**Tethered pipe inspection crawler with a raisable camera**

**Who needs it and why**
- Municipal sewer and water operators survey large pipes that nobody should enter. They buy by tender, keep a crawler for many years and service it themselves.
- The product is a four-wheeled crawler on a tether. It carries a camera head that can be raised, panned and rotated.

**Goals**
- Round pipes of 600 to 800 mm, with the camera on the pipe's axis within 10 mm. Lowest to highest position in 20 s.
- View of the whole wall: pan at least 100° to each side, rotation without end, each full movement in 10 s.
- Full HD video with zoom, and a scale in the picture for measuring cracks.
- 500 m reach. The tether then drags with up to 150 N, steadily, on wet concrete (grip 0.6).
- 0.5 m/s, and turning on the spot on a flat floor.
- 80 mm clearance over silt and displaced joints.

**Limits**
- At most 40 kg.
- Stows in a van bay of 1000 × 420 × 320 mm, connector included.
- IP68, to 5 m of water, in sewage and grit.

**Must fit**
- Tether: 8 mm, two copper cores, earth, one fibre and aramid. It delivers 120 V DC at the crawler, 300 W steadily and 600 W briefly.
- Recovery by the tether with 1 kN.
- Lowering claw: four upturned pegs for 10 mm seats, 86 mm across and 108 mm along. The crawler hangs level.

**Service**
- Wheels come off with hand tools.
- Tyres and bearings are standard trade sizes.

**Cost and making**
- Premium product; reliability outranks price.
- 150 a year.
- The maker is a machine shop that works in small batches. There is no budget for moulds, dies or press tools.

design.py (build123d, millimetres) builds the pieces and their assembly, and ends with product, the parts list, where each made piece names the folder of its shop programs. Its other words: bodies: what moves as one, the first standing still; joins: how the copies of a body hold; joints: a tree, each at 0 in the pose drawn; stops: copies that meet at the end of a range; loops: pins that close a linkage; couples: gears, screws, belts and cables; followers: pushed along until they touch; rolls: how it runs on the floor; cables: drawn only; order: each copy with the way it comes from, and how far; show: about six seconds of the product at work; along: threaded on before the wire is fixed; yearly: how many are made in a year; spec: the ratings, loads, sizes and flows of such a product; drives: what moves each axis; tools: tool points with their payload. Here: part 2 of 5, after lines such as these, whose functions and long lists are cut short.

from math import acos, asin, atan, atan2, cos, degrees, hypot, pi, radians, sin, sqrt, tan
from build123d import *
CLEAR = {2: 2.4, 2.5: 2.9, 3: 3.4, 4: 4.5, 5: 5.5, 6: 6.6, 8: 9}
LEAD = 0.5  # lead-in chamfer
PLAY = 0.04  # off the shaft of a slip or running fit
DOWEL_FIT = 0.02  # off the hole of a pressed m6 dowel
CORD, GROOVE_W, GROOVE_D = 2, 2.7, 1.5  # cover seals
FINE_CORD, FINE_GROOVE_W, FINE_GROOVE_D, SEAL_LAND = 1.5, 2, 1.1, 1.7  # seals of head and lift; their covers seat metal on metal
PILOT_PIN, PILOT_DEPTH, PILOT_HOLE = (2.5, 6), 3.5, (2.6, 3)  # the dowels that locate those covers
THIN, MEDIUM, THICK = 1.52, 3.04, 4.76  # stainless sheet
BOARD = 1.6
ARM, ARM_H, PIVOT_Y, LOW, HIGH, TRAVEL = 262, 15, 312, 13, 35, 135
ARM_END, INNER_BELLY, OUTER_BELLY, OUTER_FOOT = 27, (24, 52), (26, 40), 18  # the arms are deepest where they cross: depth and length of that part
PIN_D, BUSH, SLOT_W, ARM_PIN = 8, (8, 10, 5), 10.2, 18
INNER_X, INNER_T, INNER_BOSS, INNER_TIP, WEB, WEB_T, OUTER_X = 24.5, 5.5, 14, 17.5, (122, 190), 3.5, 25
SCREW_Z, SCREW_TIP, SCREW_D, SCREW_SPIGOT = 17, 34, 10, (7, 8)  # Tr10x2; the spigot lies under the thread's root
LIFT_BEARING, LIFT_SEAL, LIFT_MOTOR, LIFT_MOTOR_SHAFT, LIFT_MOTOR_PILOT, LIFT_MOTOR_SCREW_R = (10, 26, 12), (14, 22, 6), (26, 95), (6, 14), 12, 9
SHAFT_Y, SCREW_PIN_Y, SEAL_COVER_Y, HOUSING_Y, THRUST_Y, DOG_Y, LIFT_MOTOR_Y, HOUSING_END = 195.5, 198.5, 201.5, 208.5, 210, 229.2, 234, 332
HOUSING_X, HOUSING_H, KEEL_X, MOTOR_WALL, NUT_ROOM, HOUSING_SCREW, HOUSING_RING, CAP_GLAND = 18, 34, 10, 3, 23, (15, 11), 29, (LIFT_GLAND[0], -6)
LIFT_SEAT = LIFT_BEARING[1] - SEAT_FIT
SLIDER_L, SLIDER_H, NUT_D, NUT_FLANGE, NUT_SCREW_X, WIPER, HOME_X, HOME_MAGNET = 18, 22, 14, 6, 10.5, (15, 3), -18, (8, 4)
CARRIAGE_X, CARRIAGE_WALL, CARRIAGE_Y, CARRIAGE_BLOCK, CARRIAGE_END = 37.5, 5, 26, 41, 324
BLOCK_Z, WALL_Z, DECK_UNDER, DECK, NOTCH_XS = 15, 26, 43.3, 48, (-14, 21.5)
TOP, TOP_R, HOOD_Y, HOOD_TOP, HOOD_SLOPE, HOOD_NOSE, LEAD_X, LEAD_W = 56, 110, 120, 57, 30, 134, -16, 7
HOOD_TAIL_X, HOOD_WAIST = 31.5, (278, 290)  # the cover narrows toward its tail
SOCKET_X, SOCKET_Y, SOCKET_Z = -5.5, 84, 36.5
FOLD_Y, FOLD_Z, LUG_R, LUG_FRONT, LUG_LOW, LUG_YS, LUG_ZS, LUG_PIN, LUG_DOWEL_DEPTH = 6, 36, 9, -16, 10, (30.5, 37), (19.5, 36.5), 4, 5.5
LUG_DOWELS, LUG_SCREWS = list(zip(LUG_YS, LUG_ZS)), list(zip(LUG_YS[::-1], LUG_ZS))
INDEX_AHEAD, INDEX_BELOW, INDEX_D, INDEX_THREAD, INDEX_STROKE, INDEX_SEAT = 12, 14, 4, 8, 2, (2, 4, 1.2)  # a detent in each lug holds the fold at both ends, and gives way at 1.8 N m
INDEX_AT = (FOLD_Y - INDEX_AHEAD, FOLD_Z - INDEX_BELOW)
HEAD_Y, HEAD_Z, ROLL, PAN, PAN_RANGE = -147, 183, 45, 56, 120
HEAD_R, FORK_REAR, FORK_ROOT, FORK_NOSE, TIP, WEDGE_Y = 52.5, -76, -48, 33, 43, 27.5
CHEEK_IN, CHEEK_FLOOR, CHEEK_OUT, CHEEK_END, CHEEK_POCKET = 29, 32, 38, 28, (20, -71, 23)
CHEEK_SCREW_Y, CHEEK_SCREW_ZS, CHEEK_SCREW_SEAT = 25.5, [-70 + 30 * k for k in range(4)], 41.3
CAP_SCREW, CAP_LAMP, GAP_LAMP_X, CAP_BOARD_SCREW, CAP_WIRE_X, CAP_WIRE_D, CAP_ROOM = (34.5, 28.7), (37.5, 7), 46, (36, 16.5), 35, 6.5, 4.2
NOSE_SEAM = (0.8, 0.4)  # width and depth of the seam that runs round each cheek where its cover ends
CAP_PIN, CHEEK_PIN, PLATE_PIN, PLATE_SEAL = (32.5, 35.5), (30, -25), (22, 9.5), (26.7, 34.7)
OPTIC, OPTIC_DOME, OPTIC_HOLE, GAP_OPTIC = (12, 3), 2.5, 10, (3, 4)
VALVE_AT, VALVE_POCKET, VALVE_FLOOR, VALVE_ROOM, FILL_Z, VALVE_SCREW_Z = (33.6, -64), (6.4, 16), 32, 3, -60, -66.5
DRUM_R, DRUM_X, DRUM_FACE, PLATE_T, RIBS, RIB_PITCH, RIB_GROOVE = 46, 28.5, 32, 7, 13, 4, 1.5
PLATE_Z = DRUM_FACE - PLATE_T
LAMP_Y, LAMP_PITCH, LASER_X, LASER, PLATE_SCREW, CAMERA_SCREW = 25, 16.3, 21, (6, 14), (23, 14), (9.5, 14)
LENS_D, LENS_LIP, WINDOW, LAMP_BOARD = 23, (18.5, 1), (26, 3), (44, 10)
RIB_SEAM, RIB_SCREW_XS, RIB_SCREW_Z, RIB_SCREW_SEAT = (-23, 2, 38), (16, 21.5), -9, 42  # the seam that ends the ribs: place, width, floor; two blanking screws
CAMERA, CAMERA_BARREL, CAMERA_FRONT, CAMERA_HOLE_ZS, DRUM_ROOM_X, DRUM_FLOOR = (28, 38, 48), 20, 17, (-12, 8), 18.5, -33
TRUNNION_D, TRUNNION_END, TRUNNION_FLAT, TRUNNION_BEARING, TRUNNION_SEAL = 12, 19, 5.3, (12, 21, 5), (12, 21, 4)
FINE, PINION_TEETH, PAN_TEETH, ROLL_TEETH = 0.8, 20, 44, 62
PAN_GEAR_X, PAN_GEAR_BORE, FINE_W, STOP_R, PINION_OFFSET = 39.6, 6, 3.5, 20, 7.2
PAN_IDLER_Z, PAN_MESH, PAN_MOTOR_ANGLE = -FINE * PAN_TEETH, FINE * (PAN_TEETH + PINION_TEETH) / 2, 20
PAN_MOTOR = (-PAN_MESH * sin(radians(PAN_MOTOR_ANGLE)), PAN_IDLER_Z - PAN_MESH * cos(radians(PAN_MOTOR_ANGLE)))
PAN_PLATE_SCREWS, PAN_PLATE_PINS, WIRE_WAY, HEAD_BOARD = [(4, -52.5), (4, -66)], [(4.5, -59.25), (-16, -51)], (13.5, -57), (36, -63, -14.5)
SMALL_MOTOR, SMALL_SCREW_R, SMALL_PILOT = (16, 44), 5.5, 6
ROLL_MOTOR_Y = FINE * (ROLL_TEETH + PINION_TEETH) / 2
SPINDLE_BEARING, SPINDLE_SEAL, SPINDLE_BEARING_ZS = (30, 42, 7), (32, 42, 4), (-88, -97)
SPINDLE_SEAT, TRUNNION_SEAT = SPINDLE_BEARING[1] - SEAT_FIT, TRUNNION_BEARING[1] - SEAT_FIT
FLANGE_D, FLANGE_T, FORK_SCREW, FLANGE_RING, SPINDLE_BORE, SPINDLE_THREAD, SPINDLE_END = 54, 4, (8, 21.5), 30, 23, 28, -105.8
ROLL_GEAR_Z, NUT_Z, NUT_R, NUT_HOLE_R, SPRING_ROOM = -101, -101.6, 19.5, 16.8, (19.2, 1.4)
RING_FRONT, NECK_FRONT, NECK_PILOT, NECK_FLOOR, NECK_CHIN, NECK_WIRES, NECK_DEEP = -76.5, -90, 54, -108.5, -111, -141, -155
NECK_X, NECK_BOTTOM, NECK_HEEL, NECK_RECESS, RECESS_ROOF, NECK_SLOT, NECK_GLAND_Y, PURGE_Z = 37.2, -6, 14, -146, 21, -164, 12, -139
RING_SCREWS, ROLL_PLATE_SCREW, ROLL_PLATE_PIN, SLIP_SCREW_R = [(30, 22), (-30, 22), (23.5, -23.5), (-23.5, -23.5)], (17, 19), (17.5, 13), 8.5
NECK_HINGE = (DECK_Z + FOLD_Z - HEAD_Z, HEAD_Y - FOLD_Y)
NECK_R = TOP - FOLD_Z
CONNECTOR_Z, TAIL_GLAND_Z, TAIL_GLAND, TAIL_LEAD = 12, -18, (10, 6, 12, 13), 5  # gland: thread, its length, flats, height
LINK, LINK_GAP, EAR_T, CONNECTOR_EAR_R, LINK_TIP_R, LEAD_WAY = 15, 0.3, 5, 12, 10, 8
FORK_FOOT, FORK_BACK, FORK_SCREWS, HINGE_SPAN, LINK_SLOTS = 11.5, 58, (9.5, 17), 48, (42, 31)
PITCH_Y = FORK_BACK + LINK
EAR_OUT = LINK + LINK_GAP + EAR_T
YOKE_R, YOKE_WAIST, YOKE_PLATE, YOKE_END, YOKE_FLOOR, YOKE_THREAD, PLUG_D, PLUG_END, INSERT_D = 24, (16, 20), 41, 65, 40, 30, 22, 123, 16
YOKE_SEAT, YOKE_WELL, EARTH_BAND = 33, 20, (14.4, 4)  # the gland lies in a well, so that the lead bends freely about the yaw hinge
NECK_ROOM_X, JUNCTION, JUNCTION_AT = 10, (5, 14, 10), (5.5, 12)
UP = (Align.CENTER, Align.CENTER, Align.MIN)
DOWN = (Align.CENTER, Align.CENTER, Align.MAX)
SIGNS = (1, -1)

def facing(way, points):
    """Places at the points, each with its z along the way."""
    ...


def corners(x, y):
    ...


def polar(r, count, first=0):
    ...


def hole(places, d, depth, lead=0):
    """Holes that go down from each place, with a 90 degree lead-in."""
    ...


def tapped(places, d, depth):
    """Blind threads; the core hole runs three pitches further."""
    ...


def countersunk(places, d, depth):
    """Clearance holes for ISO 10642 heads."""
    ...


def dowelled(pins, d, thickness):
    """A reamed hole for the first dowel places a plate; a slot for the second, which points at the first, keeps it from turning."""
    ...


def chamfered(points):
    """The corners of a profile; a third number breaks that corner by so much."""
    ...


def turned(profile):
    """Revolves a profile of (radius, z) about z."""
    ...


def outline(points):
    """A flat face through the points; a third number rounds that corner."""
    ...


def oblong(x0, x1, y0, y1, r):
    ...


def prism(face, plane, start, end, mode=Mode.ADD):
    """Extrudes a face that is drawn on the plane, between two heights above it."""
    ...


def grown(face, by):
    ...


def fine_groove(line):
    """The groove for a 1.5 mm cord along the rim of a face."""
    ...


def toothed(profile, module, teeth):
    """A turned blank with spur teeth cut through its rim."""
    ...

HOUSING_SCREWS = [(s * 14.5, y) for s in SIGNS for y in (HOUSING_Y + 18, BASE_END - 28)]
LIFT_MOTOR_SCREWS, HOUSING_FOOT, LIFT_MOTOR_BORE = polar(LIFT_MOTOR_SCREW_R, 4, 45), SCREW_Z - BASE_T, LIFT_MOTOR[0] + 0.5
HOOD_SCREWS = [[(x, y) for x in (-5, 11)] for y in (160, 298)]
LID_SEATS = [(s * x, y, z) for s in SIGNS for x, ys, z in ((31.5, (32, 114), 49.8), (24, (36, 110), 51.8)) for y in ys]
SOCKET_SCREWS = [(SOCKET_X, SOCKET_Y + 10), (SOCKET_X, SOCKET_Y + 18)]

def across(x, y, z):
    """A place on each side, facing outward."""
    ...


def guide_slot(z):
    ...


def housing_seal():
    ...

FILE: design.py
def make_lift_housing():
    """On the lead screw's axis; z runs aft and y down. The bearing goes in from the front, the motor from the rear, against the wall between them."""
    length, face, top = HOUSING_END - HOUSING_Y, LIFT_MOTOR_Y - HOUSING_Y, HOUSING_H / 2
    half = [(HOUSING_X, -top), (HOUSING_X, HOUSING_FOOT), (KEEL_X, HOUSING_FOOT), (KEEL_X, top - 0.1)]
    front = lambda points: facing((0, 0, -1), [(x, y, 0) for x, y in points])
    with BuildPart() as p:
        prism(outline(half + [(-x, y) for x, y in half[::-1]]), Plane.XY, 0, length)
        hole([(0, 0, length)], LIFT_MOTOR_BORE, length - face, 0.3)
        hole(front([(0, 0)]), LIFT_SEAT, THRUST_Y + LIFT_BEARING[2] - HOUSING_Y, LEAD)
        hole(front([(0, 0)]), NUT_ROOM, face - MOTOR_WALL)
        hole(front([(0, 0)]), LIFT_MOTOR_PILOT, face)
        hole(front(LIFT_MOTOR_SCREWS), CLEAR[2.5], face)
        for z0, z1 in ((0, FINE_GROOVE_D), (length - FINE_GROOVE_D, length)):
            prism(fine_groove(housing_seal()), Plane.XY, z0, z1, Mode.SUBTRACT)
        tapped(front(corners(*HOUSING_SCREW)), 3, 10)
        tapped([(x, y, length) for x, y in corners(*HOUSING_SCREW)], 3, 8)
        tapped(facing((0, 1, 0), [(x, HOUSING_FOOT, y - HOUSING_Y) for x, y in HOUSING_SCREWS]), 3, 6)
    return p.part


def housing_end():
    return oblong(-HOUSING_X, HOUSING_X, -HOUSING_H / 2, HOUSING_H / 2 - 0.2, 2)


def make_seal_cover():
    """It carries the lift's seal, and its spigot takes the lead screw's pull from the bearing."""
    flange, length = HOUSING_Y - SEAL_COVER_Y, THRUST_Y - SEAL_COVER_Y
    with BuildPart() as p:
        prism(housing_end(), Plane.XY, 0, flange)
        Cylinder((LIFT_BEARING[1] - 0.06) / 2, length, align=UP)
        hole(facing((0, 0, -1), [(0, 0, 0)]), LIFT_SEAL[1], LIFT_SEAL[2], LEAD)
        hole([(0, 0, length)], LIFT_SEAL[1] - 2, length)
        hole([(x, y, flange) for x, y in corners(*HOUSING_SCREW)], CLEAR[3], flange)
    return p.part


def make_housing_cap():
    with BuildPart() as p:
        prism(housing_end(), Plane.XY, 0, MEDIUM)
        hole([(x, y, MEDIUM) for x, y in corners(*HOUSING_SCREW)], CLEAR[3], MEDIUM)
        hole([(*CAP_GLAND, MEDIUM)], 8, MEDIUM)  # M8 x 1
    return p.part


LOCKNUT_Y, SHAFT_END, SHAFT_NOSE, DOG, SCREW_PIN = THRUST_Y + LIFT_BEARING[2], LIFT_MOTOR_Y - MOTOR_WALL - 0.5, 12, (2, 10), (3, 12)
SHAFT_RELIEF, SHAFT_FLOORS = (LOCKNUT_Y - 1.2, LOCKNUT_Y - 0.1), (SHAFT_Y + SCREW_SPIGOT[1] + 1, LIFT_MOTOR_Y - LIFT_MOTOR_SHAFT[1] - 1)
LIFT_SHAFT = [(SCREW_SPIGOT[0] / 2, SHAFT_Y, 0.3), (SHAFT_NOSE / 2, SHAFT_Y, LEAD), (SHAFT_NOSE / 2, SEAL_COVER_Y - 1), (LIFT_SEAL[0] / 2, SEAL_COVER_Y + 0.7), (LIFT_SEAL[0] / 2, THRUST_Y),
              (LIFT_BEARING[0] / 2, THRUST_Y), (LIFT_BEARING[0] / 2, SHAFT_RELIEF[0]), *[(4.4, y) for y in SHAFT_RELIEF], (LIFT_BEARING[0] / 2, SHAFT_RELIEF[1]), (LIFT_BEARING[0] / 2, SHAFT_END, LEAD),
              (LIFT_MOTOR_SHAFT[0] / 2, SHAFT_END, 0.3), (LIFT_MOTOR_SHAFT[0] / 2, SHAFT_FLOORS[1]), (0, SHAFT_FLOORS[1]), (0, SHAFT_FLOORS[0]), (SCREW_SPIGOT[0] / 2, SHAFT_FLOORS[0])]


def make_lift_shaft():
    """z is the lift's y. The lead screw is pinned into its nose; the motor's cross pin lies in its slot, so no thrust reaches the gearhead."""
    with BuildPart() as p:
        turned(LIFT_SHAFT)  # M10 x 0.75 at the rear
        hole(facing((1, 0, 0), [(SHAFT_NOSE / 2, 0, SCREW_PIN_Y)]), SCREW_PIN[0] - DOWEL_FIT, SHAFT_NOSE)
        with Locations((0, 0, DOG_Y - DOG[0] / 2 - 0.5)):
            Box(SHAFT_NOSE, DOG[0] + 0.1, 2 * DOG[0], align=UP, mode=Mode.SUBTRACT)
    return p.part


def make_slider():
    """On the lead screw's axis; z runs aft from the pivots."""
    below = SCREW_Z - LOW
    with BuildPart() as p:
        prism(oblong(-INNER_X, INNER_X, -9, SLIDER_H - 9, 2), Plane.XY, -SLIDER_L / 2, SLIDER_L / 2)
        hole(facing((0, 0, -1), [(0, 0, -SLIDER_L / 2)]), NUT_D, SLIDER_L, LEAD)
        hole([(0, 0, SLIDER_L / 2)], *WIPER, 0.3)
        tapped(facing((0, 0, -1), [(s * NUT_SCREW_X, 0, -SLIDER_L / 2) for s in SIGNS]), 3, 7)
        tapped(across(INNER_X, below, 0), 6, 8.2)
        hole(facing((0, 1, 0), [(HOME_X, SLIDER_H - 9, 0)]), HOME_MAGNET[0] + 0.1, HOME_MAGNET[1])
    return p.part


def belly(ends, span, depth, length):
    """A bar along x that deepens from both ends to its middle."""
    half = [(-span / 2, ends[0] / 2), (-length / 2, depth / 2), (length / 2, depth / 2), (span / 2, ends[1] / 2)]
    return outline([(x, -y) for x, y in half] + half[::-1])


def make_inner_arm():
    """From its fixed pivot along -y: two bars and a web."""
    inside = INNER_X - INNER_T
    with BuildPart() as p:
        with BuildSketch(Plane.YZ):
            with Locations((-ARM / 2, 0)):
                SlotCenterToCenter(ARM, ARM_H)
                add(belly((ARM_H, ARM_H), ARM - 2 * ARM_END, *INNER_BELLY))
        extrude(amount=INNER_X, both=True)
        prism(oblong(-inside, inside, -WEB[0], 3 * ARM_H, 7), Plane.XY, -ARM_H, ARM_H, Mode.SUBTRACT)
        prism(oblong(-INNER_BOSS, INNER_BOSS, -ARM - 3 * ARM_H, -WEB[1], 7), Plane.XY, -ARM_H, ARM_H, Mode.SUBTRACT)
        prism(oblong(-INNER_TIP, INNER_TIP, -ARM - 3 * ARM_H, ARM_H - ARM, 7), Plane.XY, -ARM_H, ARM_H, Mode.SUBTRACT)  # room for the neck lead
        for z0, z1 in ((WEB_T, ARM_H), (-ARM_H, 0)):
            prism(oblong(-INNER_BOSS, INNER_BOSS, -ARM, 0, 7), Plane.XY, z0, z1, Mode.SUBTRACT)
        hole(across(INNER_X, 0, 0), BUSH[1], INNER_T, 0.3)
        hole(across(INNER_X, -ARM, 0), 6, INNER_X - INNER_BOSS)  # M6
        tapped(across(INNER_X, -ARM / 2, 0), 6, 8.2)
    return p.part


def make_outer_arm():
    with BuildPart() as p:
        with BuildSketch():
            add(belly((OUTER_FOOT, ARM_H), ARM, *OUTER_BELLY))
            for x, d in ((-ARM / 2, OUTER_FOOT), (ARM / 2, ARM_H)):
                with Locations((x, 0)):
                    Circle(d / 2)
        extrude(amount=THICK)
        hole([(-ARM / 2, 0, THICK), (0, 0, THICK)], BUSH[1], THICK)
        hole([(ARM / 2, 0, THICK)], 6, THICK)  # M6
    return p.part


def make_carriage():
    inside = CARRIAGE_X - CARRIAGE_WALL
    with BuildPart() as p:
        prism(outline([(CARRIAGE_Y, BLOCK_Z), (CARRIAGE_BLOCK, BLOCK_Z), (CARRIAGE_BLOCK, WALL_Z), (CARRIAGE_END, WALL_Z), (CARRIAGE_END, DECK), (CARRIAGE_Y, DECK)]),
              Plane.YZ, -CARRIAGE_X, CARRIAGE_X)
        prism(oblong(-inside, inside, CARRIAGE_BLOCK, CARRIAGE_END + 10, 7), Plane.XY, 0, DECK_UNDER, Mode.SUBTRACT)
        prism(oblong(*NOTCH_XS, 0, HOOD_Y, 1), Plane.XY, 0, DECK_UNDER, Mode.SUBTRACT)
        prism(oblong(LEAD_X - 4, 5, 109, 152, 7), Plane.XY, DECK_UNDER, DECK, Mode.SUBTRACT)  # the camera lead rises here
        prism(guide_slot(HIGH), Plane.YZ, -CARRIAGE_X, CARRIAGE_X, Mode.SUBTRACT)
        hole(across(CARRIAGE_X, PIVOT_Y, HIGH), BUSH[1], CARRIAGE_WALL, 0.3)
        for screw_at, dowel_at in zip(LUG_SCREWS, LUG_DOWELS):
            tapped(across(CARRIAGE_X, *screw_at), 4, 8.5)
            hole(across(CARRIAGE_X, *dowel_at), LUG_PIN - DOWEL_FIT, LUG_DOWEL_DEPTH)
        tapped([(x, y, DECK) for x, y, _ in LID_SEATS if y < CARRIAGE_BLOCK], 3, 5.5)
        hole([(x, y, DECK) for x, y, *_ in LID_SEATS + HOOD_SCREWS[1] if y > CARRIAGE_BLOCK], 3, DECK - DECK_UNDER)  # M3
        countersunk([(x, y, DECK) for x, y in SOCKET_SCREWS], 3, DECK - DECK_UNDER)
        countersunk(facing((0, 0, -1), [(x, y, DECK_UNDER) for x, y in HOOD_SCREWS[0]]), 3, DECK - DECK_UNDER)
    return p.part


def crowned(half, top, bottom):
    """A section with upright sides and the crown that neck and camera base share."""
    with BuildSketch(mode=Mode.PRIVATE) as s:
        with BuildLine():
            eave = top - TOP_R + sqrt(TOP_R ** 2 - half ** 2)
            ThreePointArc((-half, eave), (0, top), (half, eave))
            Polyline((half, eave), (half, bottom), (-half, bottom), (-half, eave))
        make_face()
    return s.sketch


def make_camera_base_lid():
    with BuildPart() as p:
        prism(crowned(CARRIAGE_X, TOP, DECK), Plane.XZ, 0.5 - HOOD_Y, -CARRIAGE_Y)
        for x, y, z in LID_SEATS:
            hole([(x, y, TOP)], 6.6, TOP - z)
            hole([(x, y, TOP)], CLEAR[3], TOP - DECK)
    return p.part


def make_lift_cover():
    eave, slope = DECK + 1, tan(radians(HOOD_SLOPE))
    run = (HOOD_TOP - eave) / slope
    with BuildPart() as p:
        prism(outline([(-CARRIAGE_X, DECK), (CARRIAGE_X, DECK), (CARRIAGE_X, eave), (CARRIAGE_X - run, HOOD_TOP), (run - CARRIAGE_X, HOOD_TOP), (-CARRIAGE_X, eave)]),
              Plane.XZ, -CARRIAGE_END, -HOOD_Y)
        prism(outline([(HOOD_Y, DECK), (CARRIAGE_END, DECK), (CARRIAGE_END, eave), (CARRIAGE_END - run, HOOD_TOP), (HOOD_NOSE + run, HOOD_TOP),
                       (HOOD_NOSE + 2 / slope, eave + 2), (HOOD_Y, eave + 2)]), Plane.YZ, -CARRIAGE_X, CARRIAGE_X, Mode.INTERSECT)
        half = [(CARRIAGE_X, HOOD_Y), (CARRIAGE_X, HOOD_WAIST[0]), (HOOD_TAIL_X, HOOD_WAIST[1], 8), (HOOD_TAIL_X, CARRIAGE_END, 3)]
        prism(outline(half + [(-x, *rest) for x, *rest in half[::-1]]), Plane.XY, DECK, HOOD_TOP, Mode.INTERSECT)
        left, right = LEAD_X - LEAD_W / 2, LEAD_X + LEAD_W / 2
        prism(oblong(left, right, 0, 2 * CARRIAGE_END, 1), Plane.XY, DECK + 2, HOOD_TOP, Mode.SUBTRACT)  # groove for the camera lead
        prism(oblong(left, right, 0, 156, 3.4), Plane.XY, DECK, HOOD_TOP, Mode.SUBTRACT)
        prism(oblong(-9, 20, 170, 288, 7), Plane.XY, DECK, HOOD_TOP - 2.5, Mode.SUBTRACT)
        tapped(facing((0, 0, -1), [(x, y, DECK) for x, y in HOOD_SCREWS[0]]), 3, 6.2)
        hole([(x, y, HOOD_TOP) for x, y in HOOD_SCREWS[1]], CLEAR[3], HOOD_TOP - DECK)
        hole([(x, y, HOOD_TOP) for x, y in HOOD_SCREWS[1]], 6.6, 1.4)
    return p.part


def make_hinge_lug():
    """Drawn in the lift's y and z."""
    with BuildPart() as p:
        top, end, slant = FOLD_Z + LUG_R, CARRIAGE_BLOCK + 3, 15
        prism(outline([(LUG_FRONT, LUG_LOW, 14), (end, LUG_LOW, 3), (end, top, 3), (LUG_FRONT + slant, top, LUG_R), (LUG_FRONT, top - slant, LUG_R)]), Plane.XY, 0, THICK)
        hole([(FOLD_Y, FOLD_Z, THICK)], BUSH[1], THICK)
        hole([(*INDEX_AT, THICK)], INDEX_THREAD, THICK)  # M8 x 0.75
        hole([(y, z, THICK) for y, z in LUG_SCREWS], CLEAR[4], THICK)
        dowelled(LUG_DOWELS, LUG_PIN, THICK)
    return p.part


# ================================================================ neck
NECK_TOP, NECK_REAR = NECK_HINGE[0] + NECK_R, NECK_HINGE[1] - NECK_R
ZY = Plane((0, 0, 0), x_dir=(0, 0, 1), z_dir=(-1, 0, 0))  # sketches in (z, y)
ROLL_PLATE_WAYS = [(0, 0), (0, 22)]
ROLL_PLATE_SCREWS, ROLL_PLATE_PINS = [[(s * x, y) for s in SIGNS] for x, y in (ROLL_PLATE_SCREW, ROLL_PLATE_PIN)]
INDEX_HOLES = [(NECK_HINGE[0] - INDEX_BELOW, NECK_HINGE[1] + INDEX_AHEAD), (NECK_HINGE[0] - INDEX_AHEAD, NECK_HINGE[1] - INDEX_BELOW)]  # level, folded up
PURGE_D, PURGE_SEAT = 9, NECK_TOP - 2.4


def neck_section():
    with BuildSketch(mode=Mode.PRIVATE) as s:
        add(crowned(NECK_X, NECK_TOP, 0))
        Circle(NECK_X)
    return s.sketch


def neck_room():
    with BuildSketch(mode=Mode.PRIVATE) as s:
        add(oblong(-22, 22, 0, ROLL_MOTOR_Y + 10.2, 7.5))
        Circle(NECK_PILOT / 2)
    return s.sketch


def neck_seal():
    side, r = 22 + SEAL_LAND, NECK_PILOT / 2 + SEAL_LAND
    with BuildSketch(mode=Mode.PRIVATE) as s:
        add(oblong(-side, side, 0, ROLL_MOTOR_Y + 10.2 + SEAL_LAND, 7.5 + SEAL_LAND))
        Circle(r)
        fillet([v for v in s.vertices() if abs(abs(v.X) - side) < 0.01 and abs(hypot(v.X, v.Y) - r) < 0.01], 6)
    return s.sketch


def make_neck():
    with BuildPart() as p:
        prism(neck_section(), Plane.XY, NECK_REAR, NECK_FRONT)
        prism(outline([(NECK_FRONT, -NECK_X), (NECK_FRONT, NECK_TOP + 0.01), (NECK_REAR, NECK_TOP + 0.01, NECK_R), (NECK_REAR, NECK_BOTTOM, NECK_HEEL),
                       (NECK_CHIN, NECK_BOTTOM, 5), (NECK_CHIN, -NECK_X)]), ZY, -NECK_X - 1, NECK_X + 1, Mode.INTERSECT)
        prism(neck_room(), Plane.XY, NECK_FLOOR, NECK_FRONT, Mode.SUBTRACT)
        prism(fine_groove(neck_seal()), Plane.XY, NECK_FRONT - FINE_GROOVE_D, NECK_FRONT, Mode.SUBTRACT)
        prism(oblong(-NECK_ROOM_X, NECK_ROOM_X, 0, ROLL_MOTOR_Y + SMALL_MOTOR[0] / 2 + 0.7, 9.9), Plane.XY, NECK_WIRES, NECK_FLOOR, Mode.SUBTRACT)  # motor and wires
        hole([(0, ROLL_MOTOR_Y, NECK_WIRES)], SMALL_MOTOR[0] + 1, NECK_WIRES - NECK_DEEP)
        prism(oblong(*NOTCH_XS, -NECK_X, RECESS_ROOF, 7), Plane.XY, NECK_REAR, NECK_RECESS, Mode.SUBTRACT)  # the gland lies close under the hinge
        prism(oblong(*NOTCH_XS, -NECK_X, 2 * NECK_TOP, 7), Plane.XY, NECK_REAR, NECK_SLOT, Mode.SUBTRACT)  # the lead swings through here
        hole(facing((0, 0, -1), [(SOCKET_X, NECK_GLAND_Y, NECK_RECESS)]), 8, NECK_WIRES - NECK_RECESS)  # M8 x 1
        tapped([(x, y, NECK_FRONT) for x, y in RING_SCREWS], 3, 7.5)
        tapped([(x, y, NECK_FLOOR) for x, y in ROLL_PLATE_SCREWS], 3, 6)
        hole([(x, y, NECK_FLOOR) for x, y in ROLL_PLATE_PINS], PILOT_PIN[0] - DOWEL_FIT, PILOT_DEPTH)
        hole([(s * SLIP_SCREW_R, 0, NECK_FLOOR) for s in SIGNS], CLEAR[2], 2)  # the tips of the slip ring's screws
        hole(facing((0, 1, 0), [(0, NECK_TOP, PURGE_Z)]), PURGE_D, NECK_TOP - PURGE_SEAT)
        hole(facing((0, 1, 0), [(0, PURGE_SEAT, PURGE_Z)]), 4, 6)  # M4, for the purge screw
        tapped(across(NECK_X, *NECK_HINGE), 6, 9)
        for y, z in INDEX_HOLES:
            hole(across(NECK_X, y, z), *INDEX_SEAT)
    return p.part


RING_REAR, RING_SEAT = NECK_FRONT, RING_FRONT - 4
NECK_RING = [(SPINDLE_SEAT / 2, SPINDLE_BEARING_ZS[1], LEAD), (NECK_PILOT / 2 - 0.05, SPINDLE_BEARING_ZS[1], LEAD), (NECK_PILOT / 2 - 0.05, RING_REAR),
             (HEAD_R - 1, RING_REAR, 1), (HEAD_R - 1, RING_FRONT, LEAD), (SPINDLE_SEAT / 2, RING_FRONT, LEAD), (SPINDLE_SEAT / 2, SPINDLE_BEARING_ZS[0]),
             (19.3, SPINDLE_BEARING_ZS[0]), (19.3, SPINDLE_BEARING_ZS[1] + SPINDLE_BEARING[2]), (SPINDLE_SEAT / 2, SPINDLE_BEARING_ZS[1] + SPINDLE_BEARING[2])]


def make_neck_ring():
    with BuildPart() as p:
        turned(NECK_RING)
        hole([(x, y, RING_FRONT) for x, y in RING_SCREWS], CLEAR[3], RING_FRONT - RING_REAR)
        hole([(x, y, RING_FRONT) for x, y in RING_SCREWS], 6.6, RING_FRONT - RING_SEAT)
    return p.part


FLANGE_Z, TAIL_D, ROTOR_D, GAS_HOLES, GAS_D = FORK_REAR + FLANGE_T, 9, 6, polar(8.5, 2), 2.5
SPINDLE = [(SPINDLE_BORE / 2, SPINDLE_END, LEAD), (SPINDLE_THREAD / 2, SPINDLE_END, LEAD), (SPINDLE_THREAD / 2, NUT_Z - 0.9), (SPINDLE_THREAD / 2 - 0.7, NUT_Z - 0.9),
           (SPINDLE_THREAD / 2 - 0.7, NUT_Z + 0.2), (SPINDLE_BEARING[0] / 2, NUT_Z + 0.2, 0.3), (SPINDLE_BEARING[0] / 2, SPINDLE_BEARING_ZS[0] + SPINDLE_BEARING[2]),
           (SPINDLE_SEAL[0] / 2, SPINDLE_BEARING_ZS[0] + SPINDLE_BEARING[2], 0.3), (SPINDLE_SEAL[0] / 2, FORK_REAR), (FLANGE_D / 2 - 0.05, FORK_REAR),
           (FLANGE_D / 2 - 0.05, FLANGE_Z, LEAD), (TAIL_D / 2, FLANGE_Z), (TAIL_D / 2, FLANGE_Z - 5, LEAD), (SPINDLE_BORE / 2, FLANGE_Z - 5)]


def make_spindle():
    with BuildPart() as p:
        turned(SPINDLE)  # M28 x 1 at the rear
        hole([(x, y, FLANGE_Z) for x, y in corners(*FORK_SCREW)], 3, FLANGE_T)  # M3
        hole([(x, y, FLANGE_Z) for x, y in GAS_HOLES], GAS_D, 5)  # the fill gas passes from the fork to the neck
        with BuildSketch(Plane.XY.offset(FLANGE_Z)):
            Circle(FLANGE_RING / 2 + CORD / 2 + GROOVE_W / 2)
            Circle(FLANGE_RING / 2 + CORD / 2 - GROOVE_W / 2, mode=Mode.SUBTRACT)
        extrude(amount=-GROOVE_D, mode=Mode.SUBTRACT)
    return p.part


NUT_T, NUT_HOLE, NUT_LOCK = 4, (3.1, 2.2), 45
SPINDLE_NUT = [(SPINDLE_THREAD / 2, -NUT_T), (NUT_R, -NUT_T, 0.3), (NUT_R, 0, 0.3), (SPINDLE_THREAD / 2, 0)]


def make_spindle_nut():
    with BuildPart() as p:
        turned(SPINDLE_NUT)  # M28 x 1
        hole(facing((0, 0, -1), [(x, y, -NUT_T) for x, y in polar(NUT_HOLE_R, 4)]), *NUT_HOLE)  # for the pin spanner and the zero magnet
        hole([Rot(0, 0, NUT_LOCK) * across(NUT_R, 0, -NUT_T / 2)[0]], 2, NUT_R - SPINDLE_THREAD / 2 + 1)  # M2, for the screw that locks it
    return p.part


def fine_tip(teeth):
    return FINE * (teeth / 2 + 1)


ROLL_GEAR = [(15.02, SPRING_ROOM[1], 0.2), SPRING_ROOM, (SPRING_ROOM[0], 0), (fine_tip(ROLL_TEETH), 0), (fine_tip(ROLL_TEETH), FINE_W), (16.7, FINE_W), (16.7, SPINDLE_BEARING_ZS[1] - ROLL_GEAR_Z),
             (15.02, SPINDLE_BEARING_ZS[1] - ROLL_GEAR_Z, 0.2)]
PAN_GEAR = [(PAN_GEAR_BORE / 2, 0, 0.2), (fine_tip(PAN_TEETH), 0), (fine_tip(PAN_TEETH), FINE_W), (PAN_GEAR_BORE / 2, FINE_W, 0.2)]
PINION_W, PINION_HUB, PINION_GRUB_Z = 4, 4.5, 6
PINION = [(1.5, 0, 0.2), (fine_tip(PINION_TEETH), 0), (fine_tip(PINION_TEETH), PINION_W), (PINION_HUB, PINION_W), (PINION_HUB, 2 * PINION_W, 0.2), (1.5, 2 * PINION_W)]


def make_roll_gear():
    with BuildPart() as p:
        toothed(ROLL_GEAR, FINE, ROLL_TEETH)
    return p.part


def make_pan_gear():
    with BuildPart() as p:
        toothed(PAN_GEAR, FINE, PAN_TEETH)
    return p.part


def make_pinion():
    with BuildPart() as p:
        toothed(PINION, FINE, PINION_TEETH)
        hole(facing((1, 0, 0), [(PINION_HUB, 0, PINION_GRUB_Z)]), 2, PINION_HUB)  # M2
    return p.part


def motor_holes(x, y, pins):
    """The motor's pilot and the dowels' hole and slot are cut in one set-up; they set the gears' centres."""
    hole([(x, y, THIN)], SMALL_PILOT, THIN)
    dowelled(pins, PILOT_PIN[0], THIN)
    hole([(x + s * SMALL_SCREW_R, y, THIN) for s in SIGNS], 2.2, THIN)


def make_roll_plate():
    with BuildPart() as p:
        prism(outline([(-12, -11, 4), (12, -11, 4), (21, 10, 5), (21, 24, 3), (10, 41, 4), (-10, 41, 4), (-21, 24, 3), (-21, 10, 5)]), Plane.XY, 0, THIN)
        motor_holes(0, ROLL_MOTOR_Y, ROLL_PLATE_PINS)
        hole([(x, y, THIN) for x, y in ROLL_PLATE_WAYS], 6.4, THIN)  # wires
        hole([(s * SLIP_SCREW_R, 0, THIN) for s in SIGNS], 2, THIN)  # M2
        hole([(x, y, THIN) for x, y in ROLL_PLATE_SCREWS], CLEAR[3], THIN)
    return p.part


def make_pan_plate():
    """Drawn in the head's y and z."""
    with BuildPart() as p:
        prism(oblong(-19.5, 8.5, -70, -46.5, 4), Plane.XY, 0, THIN)
        motor_holes(*PAN_MOTOR, PAN_PLATE_PINS)
        hole([(y, z, THIN) for y, z in PAN_PLATE_SCREWS], CLEAR[3], THIN)
    return p.part


# ================================================================ fork
CHEEKS = [Location(), Rot(0, 0, 180)]
CHEEK_SCREWS = [(s * CHEEK_SCREW_Y, z) for s in SIGNS for z in CHEEK_SCREW_ZS]
CAP_SCREWS = [(CAP_SCREW[0], s * CAP_SCREW[1]) for s in SIGNS]
CAP_LAMPS = [(CAP_LAMP[0], s * CAP_LAMP[1]) for s in SIGNS]
CAP_BOARD_SCREWS = [(CAP_BOARD_SCREW[0], s * CAP_BOARD_SCREW[1]) for s in SIGNS]
HEAD_BOARD_ZS = (-STOP_R, PAN_IDLER_Z)
CAP_PINS, CHEEK_PINS = [(CAP_PIN[0], s * CAP_PIN[1]) for s in SIGNS], [(s * CHEEK_PIN[0], CHEEK_PIN[1]) for s in SIGNS]
STOP_SCREW, CLUTCH_ROOM = (4, 12), (13, 50.2)
FORK_SCREW_SEAT = FLANGE_Z + 16.3
FORK_BLANK = [(0, FORK_ROOT - 6), (13, FORK_ROOT - 6), (13, FLANGE_Z), (FLANGE_D / 2, FLANGE_Z), (FLANGE_D / 2, FORK_REAR, LEAD), (HEAD_R, FORK_REAR, LEAD),
              (HEAD_R, CHEEK_END), *[(HEAD_R - NOSE_SEAM[1], CHEEK_END + w) for w in (0, NOSE_SEAM[0])], (HEAD_R, CHEEK_END + NOSE_SEAM[0]), (HEAD_R, FORK_NOSE, NOSE_SEAM[1]), (0, FORK_NOSE)]


def cheek_room():
    return oblong(-CHEEK_POCKET[0], CHEEK_POCKET[0], *CHEEK_POCKET[1:], 4)


def cheek_boss():
    with BuildSketch(mode=Mode.PRIVATE) as s:
        Circle(13.2)
        with Locations((0, PAN_IDLER_Z / 2)):
            SlotCenterToCenter(-PAN_IDLER_Z, 12, rotation=90)
        fillet([v for v in s.vertices() if abs(abs(v.X) - 6) < 0.01 and v.Y > PAN_IDLER_Z / 2], 4)
    return s.sketch


def valve_pocket(less=0.0):
    (x, z), (w, h) = VALVE_AT, VALVE_POCKET
    return oblong(x - w / 2 + less, x + w / 2 - less, z - h / 2 + less, z + h / 2 - less, 2.1 - less)

def make_fork():
    wide = HEAD_R + 1
    with BuildPart() as p:
        turned(FORK_BLANK)
        prism(outline([(TIP, wide), (FORK_ROOT + WEDGE_Y - wide, wide), (FORK_ROOT, WEDGE_Y), (FORK_ROOT, -WEDGE_Y), (FORK_ROOT + WEDGE_Y - wide, -wide), (TIP, -wide)]),
              ZY, -CHEEK_IN, CHEEK_IN, Mode.SUBTRACT)
        for cheek in CHEEKS:
            side = Plane(cheek * Plane.YZ.location)
            prism(oblong(-wide, wide, FORK_REAR - 5, CHEEK_END, 1), side, CHEEK_OUT, wide, Mode.SUBTRACT)
            prism(cheek_room() - cheek_boss(), side, CHEEK_FLOOR, CHEEK_OUT, Mode.SUBTRACT)
            flat = lambda points, x=CHEEK_OUT: [side.location * Pos(y, z, x) for y, z in points]
            hole(flat([(0, 0)]), TRUNNION_SEAT, CHEEK_OUT - CHEEK_IN)
            hole(flat([(0, 0)]), TRUNNION_BEARING[1] + 2.2, 1.1)  # the bearing's flange
            tapped(flat(CHEEK_SCREWS), 3, 5.5)
            hole(flat(CHEEK_PINS), PILOT_PIN[0] - DOWEL_FIT, PILOT_DEPTH)
            nose = lambda points: [cheek * Pos(x, y, FORK_NOSE) for x, y in points]
            tapped(nose(CAP_SCREWS), 3, 6.2)
            tapped(nose(CAP_BOARD_SCREWS), 2, 4.2)
            hole(nose(CAP_PINS), PILOT_PIN[0] - DOWEL_FIT, PILOT_DEPTH)
            hole(nose([(CAP_WIRE_X, 0)]), CAP_WIRE_D, 2.5)  # clears the lamp wires' solder pads
            hole(nose([(CAP_WIRE_X, 0)]), 3.5, FORK_NOSE - CHEEK_POCKET[2] + 2)
        drive = lambda points, x: facing((1, 0, 0), [(x, y, z) for y, z in points])
        hole(drive([PAN_MOTOR], CHEEK_FLOOR), SMALL_MOTOR[0] + 0.5, 2 * CHEEK_FLOOR)
        hole(drive([WIRE_WAY], CHEEK_FLOOR), 7, 2 * CHEEK_FLOOR)
        tapped(drive(PAN_PLATE_SCREWS, CHEEK_FLOOR), 3, 6)
        hole(drive(PAN_PLATE_PINS, CHEEK_FLOOR), PILOT_PIN[0] - DOWEL_FIT, PILOT_DEPTH)
        hole(drive([(0, -STOP_R)], CHEEK_OUT), STOP_SCREW[0], CHEEK_OUT - CHEEK_IN)  # M4; the stop pin is screwed in with thread sealant
        tapped(drive([(0, PAN_IDLER_Z)], CHEEK_OUT), 4, 5.1)
        tapped(facing((-1, 0, 0), [(-CHEEK_OUT, 0, z) for z in HEAD_BOARD_ZS]), 2, 5)
        hole([(x, y, FORK_ROOT) for x, y in corners(*FORK_SCREW)], CLEAR[3], FORK_ROOT - FLANGE_Z)
        hole([(x, y, FORK_ROOT) for x, y in corners(*FORK_SCREW)], 6, FORK_ROOT - FORK_SCREW_SEAT)
        prism(valve_pocket(), Plane.XZ, -wide, -VALVE_FLOOR, Mode.SUBTRACT)
        hole(facing((0, 1, 0), [(VALVE_AT[0], VALVE_FLOOR, FILL_Z)]), 4, VALVE_FLOOR - CHEEK_POCKET[0] + 2)  # M4
        tapped(facing((0, 1, 0), [(VALVE_AT[0], VALVE_FLOOR, VALVE_SCREW_Z)]), 2, 3.7)
    return p.part


def make_valve_cap():
    with BuildPart() as p:
        prism(valve_pocket(0.3), Plane.XZ, -HEAD_R, -VALVE_FLOOR)
        Cylinder(HEAD_R, 4 * HEAD_R, mode=Mode.INTERSECT)
        prism(oblong(0, HEAD_R, FILL_Z - 3.3, 0, 1), Plane.XZ, -VALVE_FLOOR - VALVE_ROOM, -VALVE_FLOOR, Mode.SUBTRACT)
        seat = facing((0, 1, 0), [(VALVE_AT[0], HEAD_R, VALVE_SCREW_Z)])
        hole(seat, CLEAR[2], HEAD_R - VALVE_FLOOR)
        hole(seat, 4.2, HEAD_R - VALVE_FLOOR - VALVE_ROOM)
    return p.part


def segment(x, r=0.0):
    """The part of the head's circle beyond x, with its tips rounded."""
    with BuildSketch(mode=Mode.PRIVATE) as s:
        with BuildLine():
            y = sqrt(HEAD_R ** 2 - x * x)
            ThreePointArc((x, -y), (HEAD_R, 0), (x, y))
            Line((x, y), (x, -y))
        make_face()
        if r:
            fillet(s.vertices(), r)
    return s.sketch


COVER_EDGE, COVER_END = 35, CHEEK_END - 0.3


def cheek_seal():
    return grown(cheek_room(), SEAL_LAND)


def make_cheek_cover():
    with BuildPart() as p:
        prism(segment(CHEEK_OUT), Plane.XY, FORK_REAR, COVER_END)
        Box(3 * HEAD_R, 2 * COVER_EDGE, 4 * HEAD_R, mode=Mode.INTERSECT)
        prism(cheek_room(), Plane.YZ, CHEEK_OUT, 45, Mode.SUBTRACT)
        prism(oblong(-15, 15, CHEEK_POCKET[1] + 2, CHEEK_POCKET[2] - 2, 4), Plane.YZ, CHEEK_OUT, 48, Mode.SUBTRACT)
        prism(fine_groove(cheek_seal()), Plane.YZ, CHEEK_OUT, CHEEK_OUT + FINE_GROOVE_D, Mode.SUBTRACT)
        inside = lambda points: facing((-1, 0, 0), [(CHEEK_OUT, y, z) for y, z in points])
        hole(inside([(0, 0)]), CLUTCH_ROOM[0], CLUTCH_ROOM[1] - CHEEK_OUT)
        hole(inside(CHEEK_PINS), *PILOT_HOLE)
        seats = facing((1, 0, 0), [(HEAD_R, y, z) for y, z in CHEEK_SCREWS])
        hole(seats, CLEAR[3], HEAD_R - CHEEK_OUT)
        hole(seats, 6, HEAD_R - CHEEK_SCREW_SEAT)
    return p.part


def cap_board_corners(grow=0.0):
    """The cheek lamp board's outline, grown by so much."""
    half = [(33 - grow, 20 + grow), (40 + grow, 20 + grow), (47.6 + grow, 5 + grow)]
    return [(x, -y) for x, y in half] + half[::-1]


def cap_room():
    return outline([(x, y, 2.1) for x, y in cap_board_corners(0.6)])


def cap_seal():
    return grown(cap_room(), SEAL_LAND)


def make_lamp_cap():
    with BuildPart() as p:
        prism(segment(CHEEK_IN, 3), Plane.XY, FORK_NOSE, TIP)
        fillet(p.edges().group_by(Axis.Z)[-1], 2)
        prism(cap_room(), Plane.XY, FORK_NOSE, FORK_NOSE + CAP_ROOM, Mode.SUBTRACT)
        prism(fine_groove(cap_seal()), Plane.XY, FORK_NOSE, FORK_NOSE + FINE_GROOVE_D, Mode.SUBTRACT)
        hole(facing((0, 0, -1), [(x, y, FORK_NOSE) for x, y in CAP_PINS]), *PILOT_HOLE)
        front = lambda points: [(x, y, TIP) for x, y in points]
        hole(front(CAP_LAMPS), *OPTIC)
        hole(front(CAP_LAMPS), OPTIC_HOLE, TIP - FORK_NOSE)
        hole(front([(GAP_LAMP_X, 0)]), GAP_OPTIC[0], TIP - FORK_NOSE)
        hole(front(CAP_SCREWS), CLEAR[3], TIP - FORK_NOSE)
        hole(front(CAP_SCREWS), 6, 3.2)
    return p.part


# ================================================================ drum
DRUM_LAMPS = [(k * LAMP_PITCH, s * LAMP_Y) for s in SIGNS for k in (-1, 0, 1)]
LAMP_BOARD_SCREWS = [(s * LAMP_PITCH / 2, 0) for s in SIGNS]
LASER_FLOOR, STOP_DEPTH, PLATE_PINS = 11, 3, [(s * PLATE_PIN[0], s * PLATE_PIN[1]) for s in SIGNS]
RIB_XS = [(k - (RIBS - 1) / 2) * RIB_PITCH for k in range(RIBS)]
RIB_SCREWS = facing((0, -1, 0), [(x, -RIB_SCREW_SEAT, RIB_SCREW_Z) for x in RIB_SCREW_XS])
DRUM_BLANK = [(TRUNNION_D / 2, -DRUM_X, LEAD), (DRUM_R, -DRUM_X, LEAD),
              *[q for x in RIB_XS for q in ((DRUM_R, x - RIB_GROOVE / 2), (DRUM_R - RIB_GROOVE, x - RIB_GROOVE / 2), (DRUM_R - RIB_GROOVE, x + RIB_GROOVE / 2), (DRUM_R, x + RIB_GROOVE / 2))],
              (DRUM_R, DRUM_X, LEAD), (TRUNNION_D / 2, DRUM_X, LEAD)]


def drum_rooms():
    """Each pocket of the drum with its floor: camera, wires, lamp boards, lasers."""
    reach = LAMP_BOARD[0] / 2 + 2
    return [(oblong(-DRUM_ROOM_X, DRUM_ROOM_X, -23, 23, 7), DRUM_FLOOR), (oblong(-DRUM_ROOM_X, DRUM_ROOM_X, -33, 33, 7), -22),
            *[(oblong(-reach, reach, s * LAMP_Y - 6.5, s * LAMP_Y + 6.5, 3.5), PLATE_Z - 6) for s in SIGNS],
            (oblong(-LASER_X - 4, LASER_X + 4, -6.5, 6.5, 3.5), LASER_FLOOR)]


def rib_seam():
    """Drawn in the drum's x and z."""
    z, width, _ = RIB_SEAM
    return outline([(s * (DRUM_X + 1), z + k * width / 2) for s, k in ((1, 1), (-1, 1), (-1, -1), (1, -1))])


def make_drum():
    with BuildPart() as p:
        revolve(Face(Wire.make_polygon([(x, -r) for r, x in chamfered(DRUM_BLANK)])), Axis.X)
        with Locations((0, 0, PLATE_Z)):
            Box(3 * DRUM_R, 3 * DRUM_R, DRUM_R, align=UP, mode=Mode.SUBTRACT)
        for room, floor in drum_rooms():
            prism(room, Plane.XY, floor, PLATE_Z, Mode.SUBTRACT)
        tapped([(x, y, PLATE_Z) for x, y in corners(*PLATE_SCREW)], 3, 7.5)
        hole([(x, y, PLATE_Z) for x, y in PLATE_PINS], PILOT_PIN[0] - DOWEL_FIT, PILOT_DEPTH)
        hole([(s * LASER_X, 0, LASER_FLOOR) for s in SIGNS], 3, LASER_FLOOR)  # M3, for the trunnions' set screws
        for s in SIGNS:
            prism(rib_seam(), Plane.XZ, *sorted((s * RIB_SEAM[2], s * DRUM_R)), Mode.SUBTRACT)
        hole([place * Pos(0, 0, DRUM_R - RIB_SCREW_SEAT) for place in RIB_SCREWS], 4.2, DRUM_R - RIB_SCREW_SEAT)
        tapped(RIB_SCREWS, 2, 4.8)
        with BuildSketch(Plane.YZ.offset(DRUM_X)):
            SlotArc(Edge.make_circle(STOP_R, start_angle=270 - PAN_RANGE - 2, end_angle=270 + PAN_RANGE + 2), 3.6)  # for the stop pin
        extrude(amount=-STOP_DEPTH, mode=Mode.SUBTRACT)
    return p.part


def face_seal():
    return oblong(-PLATE_SEAL[0], PLATE_SEAL[0], -PLATE_SEAL[1], PLATE_SEAL[1], 5)


CAMERA_SCREWS, CAMERA_SINK = [(CAMERA_SCREW[0], s * CAMERA_SCREW[1]) for s in SIGNS], 3.5


def make_face_plate():
    with BuildPart() as p:
        Cylinder(DRUM_R, 2 * DRUM_X, rotation=(0, 90, 0))
        with Locations((0, 0, PLATE_Z)):
            Box(3 * DRUM_R, 3 * DRUM_R, PLATE_T, align=UP, mode=Mode.INTERSECT)
        front = lambda points: [(x, y, DRUM_FACE) for x, y in points]
        back = lambda points: facing((0, 0, -1), [(x, y, PLATE_Z) for x, y in points])
        hole(front([(0, 0)]), LENS_D, PLATE_T - WINDOW[1] - LENS_LIP[1], 2)
        hole(front([(0, 0)]), LENS_LIP[0], PLATE_T)
        hole(back([(0, 0)]), *WINDOW)
        hole(back(PLATE_PINS), *PILOT_HOLE)
        prism(fine_groove(face_seal()), Plane.XY, PLATE_Z, PLATE_Z + FINE_GROOVE_D, Mode.SUBTRACT)
        hole(front(DRUM_LAMPS), *OPTIC)
        hole(front(DRUM_LAMPS), OPTIC_HOLE, PLATE_T)
        hole(front([(s * LASER_X, 0) for s in SIGNS]), LASER[0], PLATE_T)
        for points, d, head, depth in ((corners(*PLATE_SCREW), 3, 6, 3.2), (CAMERA_SCREWS, 2.5, 5, CAMERA_SINK)):
            hole(front(points), CLEAR[d], PLATE_T)
            hole(front(points), head, depth)
        tapped(back([(x, s * LAMP_Y) for x, _ in LAMP_BOARD_SCREWS for s in SIGNS]), 2, 3.1)
    return p.part


def make_camera_bracket():
    wall, foot = CAMERA[0] / 2, PLATE_Z - 6
    with BuildPart() as p:
        end = CAMERA_HOLE_ZS[0] - 5
        prism(outline([(5.5, foot), (wall, foot), (wall, end), (wall + 2.5, end), (wall + 2.5, PLATE_Z), (5.5, PLATE_Z)]), Plane.XZ, -18, 18)
        hole([(0, 0, PLATE_Z)], CAMERA_BARREL + 1, PLATE_Z - foot)
        hole([(x, y, PLATE_Z) for x, y in CAMERA_SCREWS], 2.5, PLATE_Z - foot)  # M2.5
        hole(facing((1, 0, 0), [(wall + 2.5, s * 10, z) for s in SIGNS for z in CAMERA_HOLE_ZS]), CLEAR[2.5], 2.5)
    return p.part


TRUNNION_RING, TRUNNION_RING_Z, MAGNET_RING, CLUTCH_THREAD_Z, CLUTCH_END = (9, 1.5), 26, (8, 25, 3), 45.7, 49.8
CLUTCH_R, CLUTCH_WASHER, DISC_SPRING = 12, (6.1, 12, 1), (6.2, 12.5, 0.7, 2.45)  # bore, outside, thickness, fitted height of the stack
CLUTCH_WASHER_Z = PAN_GEAR_X + FINE_W + DISC_SPRING[3]


def trunnion_profile(hollow):
    r, groove = TRUNNION_D / 2, TRUNNION_D / 2 - 1.2
    bore = 2.5 if hollow else 0
    shank = [(bore, TRUNNION_END), (r - 0.01, TRUNNION_END, LEAD), (r - 0.01, TRUNNION_RING_Z - 1), (groove, TRUNNION_RING_Z - 1), (groove, TRUNNION_RING_Z + 1),
             (r - 0.01, TRUNNION_RING_Z + 1), (r - 0.01, CHEEK_OUT), (7.2, CHEEK_OUT)]
    if hollow:
        return shank + [(7.2, PAN_GEAR_X, 0.2), (MAGNET_RING[0] / 2 - 0.03, PAN_GEAR_X), (MAGNET_RING[0] / 2 - 0.03, PAN_GEAR_X + 3, 0.3), (bore, PAN_GEAR_X + 3, 0.3)]
    seat = (PAN_GEAR_BORE - PLAY) / 2
    collar = [(7.2, CHEEK_OUT + 0.4), (CLUTCH_R, CHEEK_OUT + 0.4), (CLUTCH_R, PAN_GEAR_X, 0.2)]  # the clutch's friction face
    return shank + collar + [(seat, PAN_GEAR_X), (seat, CLUTCH_END, LEAD), (0, CLUTCH_END)]  # the seat guides gear and springs; M6 x 0.75 beyond them


def trunnion(hollow):
    """z runs outward along the pan axis; the flat for the set screw faces +x."""
    with BuildPart() as p:
        turned(trunnion_profile(hollow))
        with Locations((TRUNNION_FLAT + 1, 0, TRUNNION_END)):
            Box(2, TRUNNION_D, 4.5, align=UP, mode=Mode.SUBTRACT)
    return p.part


def make_drive_trunnion():
    return trunnion(False)


def make_hollow_trunnion():
    return trunnion(True)


# ================================================================ cable connector
def make_connector_fork():
    """y runs aft from the hull. The lead rises between its cheeks, whose ends stop the link."""
    r = CONNECTOR_EAR_R
    with BuildPart() as p:
        prism(oblong(-EAR_OUT, EAR_OUT, -22, 22, 2), Plane.XZ, -FORK_FOOT, 0)
        with Locations((0, FORK_FOOT, 0)):
            Box(2 * EAR_OUT, FORK_BACK - FORK_FOOT, 2 * r, align=(Align.CENTER, Align.MIN, Align.CENTER))
        prism(oblong(-LEAD_WAY, LEAD_WAY, FORK_FOOT, PITCH_Y, 6.5), Plane.XY, -r, r, Mode.SUBTRACT)
        for s in SIGNS:
            prism(outline([(FORK_BACK, -r), (PITCH_Y + r, -r, r - 0.1), (PITCH_Y + r, r, r - 0.1), (FORK_BACK, r)]), Plane.YZ, *sorted((s * (LINK + LINK_GAP), s * EAR_OUT)))
        hole(across(EAR_OUT, PITCH_Y, 0), BUSH[1], EAR_T, 0.3)
        hole(facing((0, 1, 0), [(x, FORK_FOOT, z) for x, z in corners(*FORK_SCREWS)]), CLEAR[5], FORK_FOOT)
    return p.part


def make_connector_link():
    """From the pitch hinge aft to the yaw hinge; its square heel and its slanted flanks are the stops. The lead hangs free in its two crossed slots."""
    tip = HINGE_SPAN + LINK_TIP_R * sqrt(2)
    with BuildPart() as p:
        prism(outline([(-LINK, -LINK), (LINK, -LINK), (LINK, tip - LINK), (0, tip, LINK_TIP_R), (-LINK, tip - LINK)]), Plane.XY, -LINK, LINK)
        prism(outline([(-LINK, -LINK), (tip, -LINK), (tip, LINK), (-LINK, LINK, LINK)]), Plane.YZ, -LINK, LINK, Mode.INTERSECT)
        prism(oblong(-LEAD_WAY, LEAD_WAY, -2 * LINK, LINK_SLOTS[0], 4.5), Plane.XY, -LINK, LINK, Mode.SUBTRACT)
        prism(oblong(LINK_SLOTS[1], 2 * tip, -LEAD_WAY, LEAD_WAY, 4.5), Plane.YZ, -LINK, LINK, Mode.SUBTRACT)
        hole(across(LINK, 0, 0), 6, LINK - LEAD_WAY)  # M6
        for s in SIGNS:
            hole(facing((0, 0, s), [(0, HINGE_SPAN, s * LINK)]), 6, LINK - LEAD_WAY)  # M6
    return p.part


YOKE_BLANK = [(0, -CONNECTOR_EAR_R), (YOKE_R, -CONNECTOR_EAR_R), (YOKE_R, YOKE_WAIST[1], 1), YOKE_WAIST, (YOKE_WAIST[0], YOKE_PLATE, LEAD),
              (YOKE_THREAD / 2 - 1.1, YOKE_PLATE), (YOKE_THREAD / 2 - 1.1, YOKE_PLATE + 3),
              (YOKE_THREAD / 2, YOKE_PLATE + 3), (YOKE_THREAD / 2, YOKE_END, 1), (PLUG_D / 2, YOKE_END, LEAD), (PLUG_D / 2, YOKE_END - 12), (INSERT_D / 2, YOKE_END - 12, LEAD),
              (INSERT_D / 2, YOKE_FLOOR), (0, YOKE_FLOOR)]


def make_connector_yoke():
    """z runs aft from the yaw hinge, which lies along x."""
    r = CONNECTOR_EAR_R
    with BuildPart() as p:
        turned(YOKE_BLANK)  # M30 x 1.5
        with Locations((0, 0, LINK_TIP_R)):
            Box(3 * YOKE_R, 3 * YOKE_R, 2 * YOKE_R, align=DOWN, mode=Mode.SUBTRACT)
        for s in SIGNS:
            prism(outline([(-r, LINK_TIP_R), (-r, -r, r - 0.1), (r, -r, r - 0.1), (r, LINK_TIP_R)]), Plane.YZ, *sorted((s * (LINK + LINK_GAP), s * EAR_OUT)))
        hole(across(EAR_OUT, 0, 0), BUSH[1], EAR_T, 0.3)
        hole(facing((0, 0, -1), [(0, 0, LINK_TIP_R)]), YOKE_WELL, YOKE_SEAT - LINK_TIP_R, 1)
        hole(facing((0, 0, -1), [(0, 0, YOKE_SEAT)]), TAIL_GLAND[0], YOKE_FLOOR - YOKE_SEAT)  # M10 x 1
    return p.part


PLUG_RING, PLUG_RING_Z, PLUG_NOSE, PLUG_COLLAR, SLEEVE_R, BARB_R, BARB_L = (18, 2), YOKE_END - 6, YOKE_END - 11.5, YOKE_END + 3, 12, 9, 16
BARB_GROOVE, PLUG_FLOOR, PLUG_INSERT_L = 4, PLUG_END - BARB_L - 8, 18
RESIN_HOLE_ZS = (PLUG_NOSE + PLUG_INSERT_L + 2.5, PLUG_FLOOR - 2.5)  # the resin goes in at one until it stands in the other
PLUG_SLEEVE = [(INSERT_D / 2, PLUG_NOSE, LEAD), (PLUG_D / 2 - PLAY / 2, PLUG_NOSE, LEAD), (PLUG_D / 2 - PLAY / 2, PLUG_RING_Z - 1.35), (PLUG_D / 2 - 1.55, PLUG_RING_Z - 1.35),
               (PLUG_D / 2 - 1.55, PLUG_RING_Z + 1.35), (PLUG_D / 2 - PLAY / 2, PLUG_RING_Z + 1.35), (PLUG_D / 2 - PLAY / 2, YOKE_END), (13.8, YOKE_END), (13.8, PLUG_COLLAR),
               (SLEEVE_R, PLUG_COLLAR), (SLEEVE_R, PLUG_END - BARB_L, LEAD), (BARB_R - 1, PLUG_END - BARB_L), (BARB_R - 1, PLUG_END - BARB_L + BARB_GROOVE),
               (BARB_R, PLUG_END - BARB_L + BARB_GROOVE), (BARB_R, PLUG_END, 1), (4.25, PLUG_END, LEAD), (4.25, PLUG_FLOOR), (INSERT_D / 2, PLUG_FLOOR)]
LOCKING_NUT = [(YOKE_THREAD / 2, YOKE_END - 14), (18, YOKE_END - 14, LEAD), (18, PLUG_COLLAR + 3, 1), (SLEEVE_R + 0.2, PLUG_COLLAR + 3, 0.3), (SLEEVE_R + 0.2, PLUG_COLLAR),
               (YOKE_THREAD / 2 + 0.2, PLUG_COLLAR), (YOKE_THREAD / 2 + 0.2, YOKE_END - 2), (YOKE_THREAD / 2, YOKE_END - 2)]


def make_plug_sleeve():
    with BuildPart() as p:
        turned(PLUG_SLEEVE)
        hole(facing((1, 0, 0), [(SLEEVE_R, 0, z) for z in RESIN_HOLE_ZS]), 3, SLEEVE_R)  # M3
    return p.part


def make_locking_nut():
    with BuildPart() as p:
        turned(LOCKING_NUT)  # M30 x 1.5, knurled
    return p.part


# ================================================================ boards (bare)
def board(points, holes, d):
    with BuildPart() as p:
        prism(outline(points), Plane.XY, 0, BOARD)
        hole([(x, y, BOARD) for x, y in holes], d, BOARD)
    return p.part
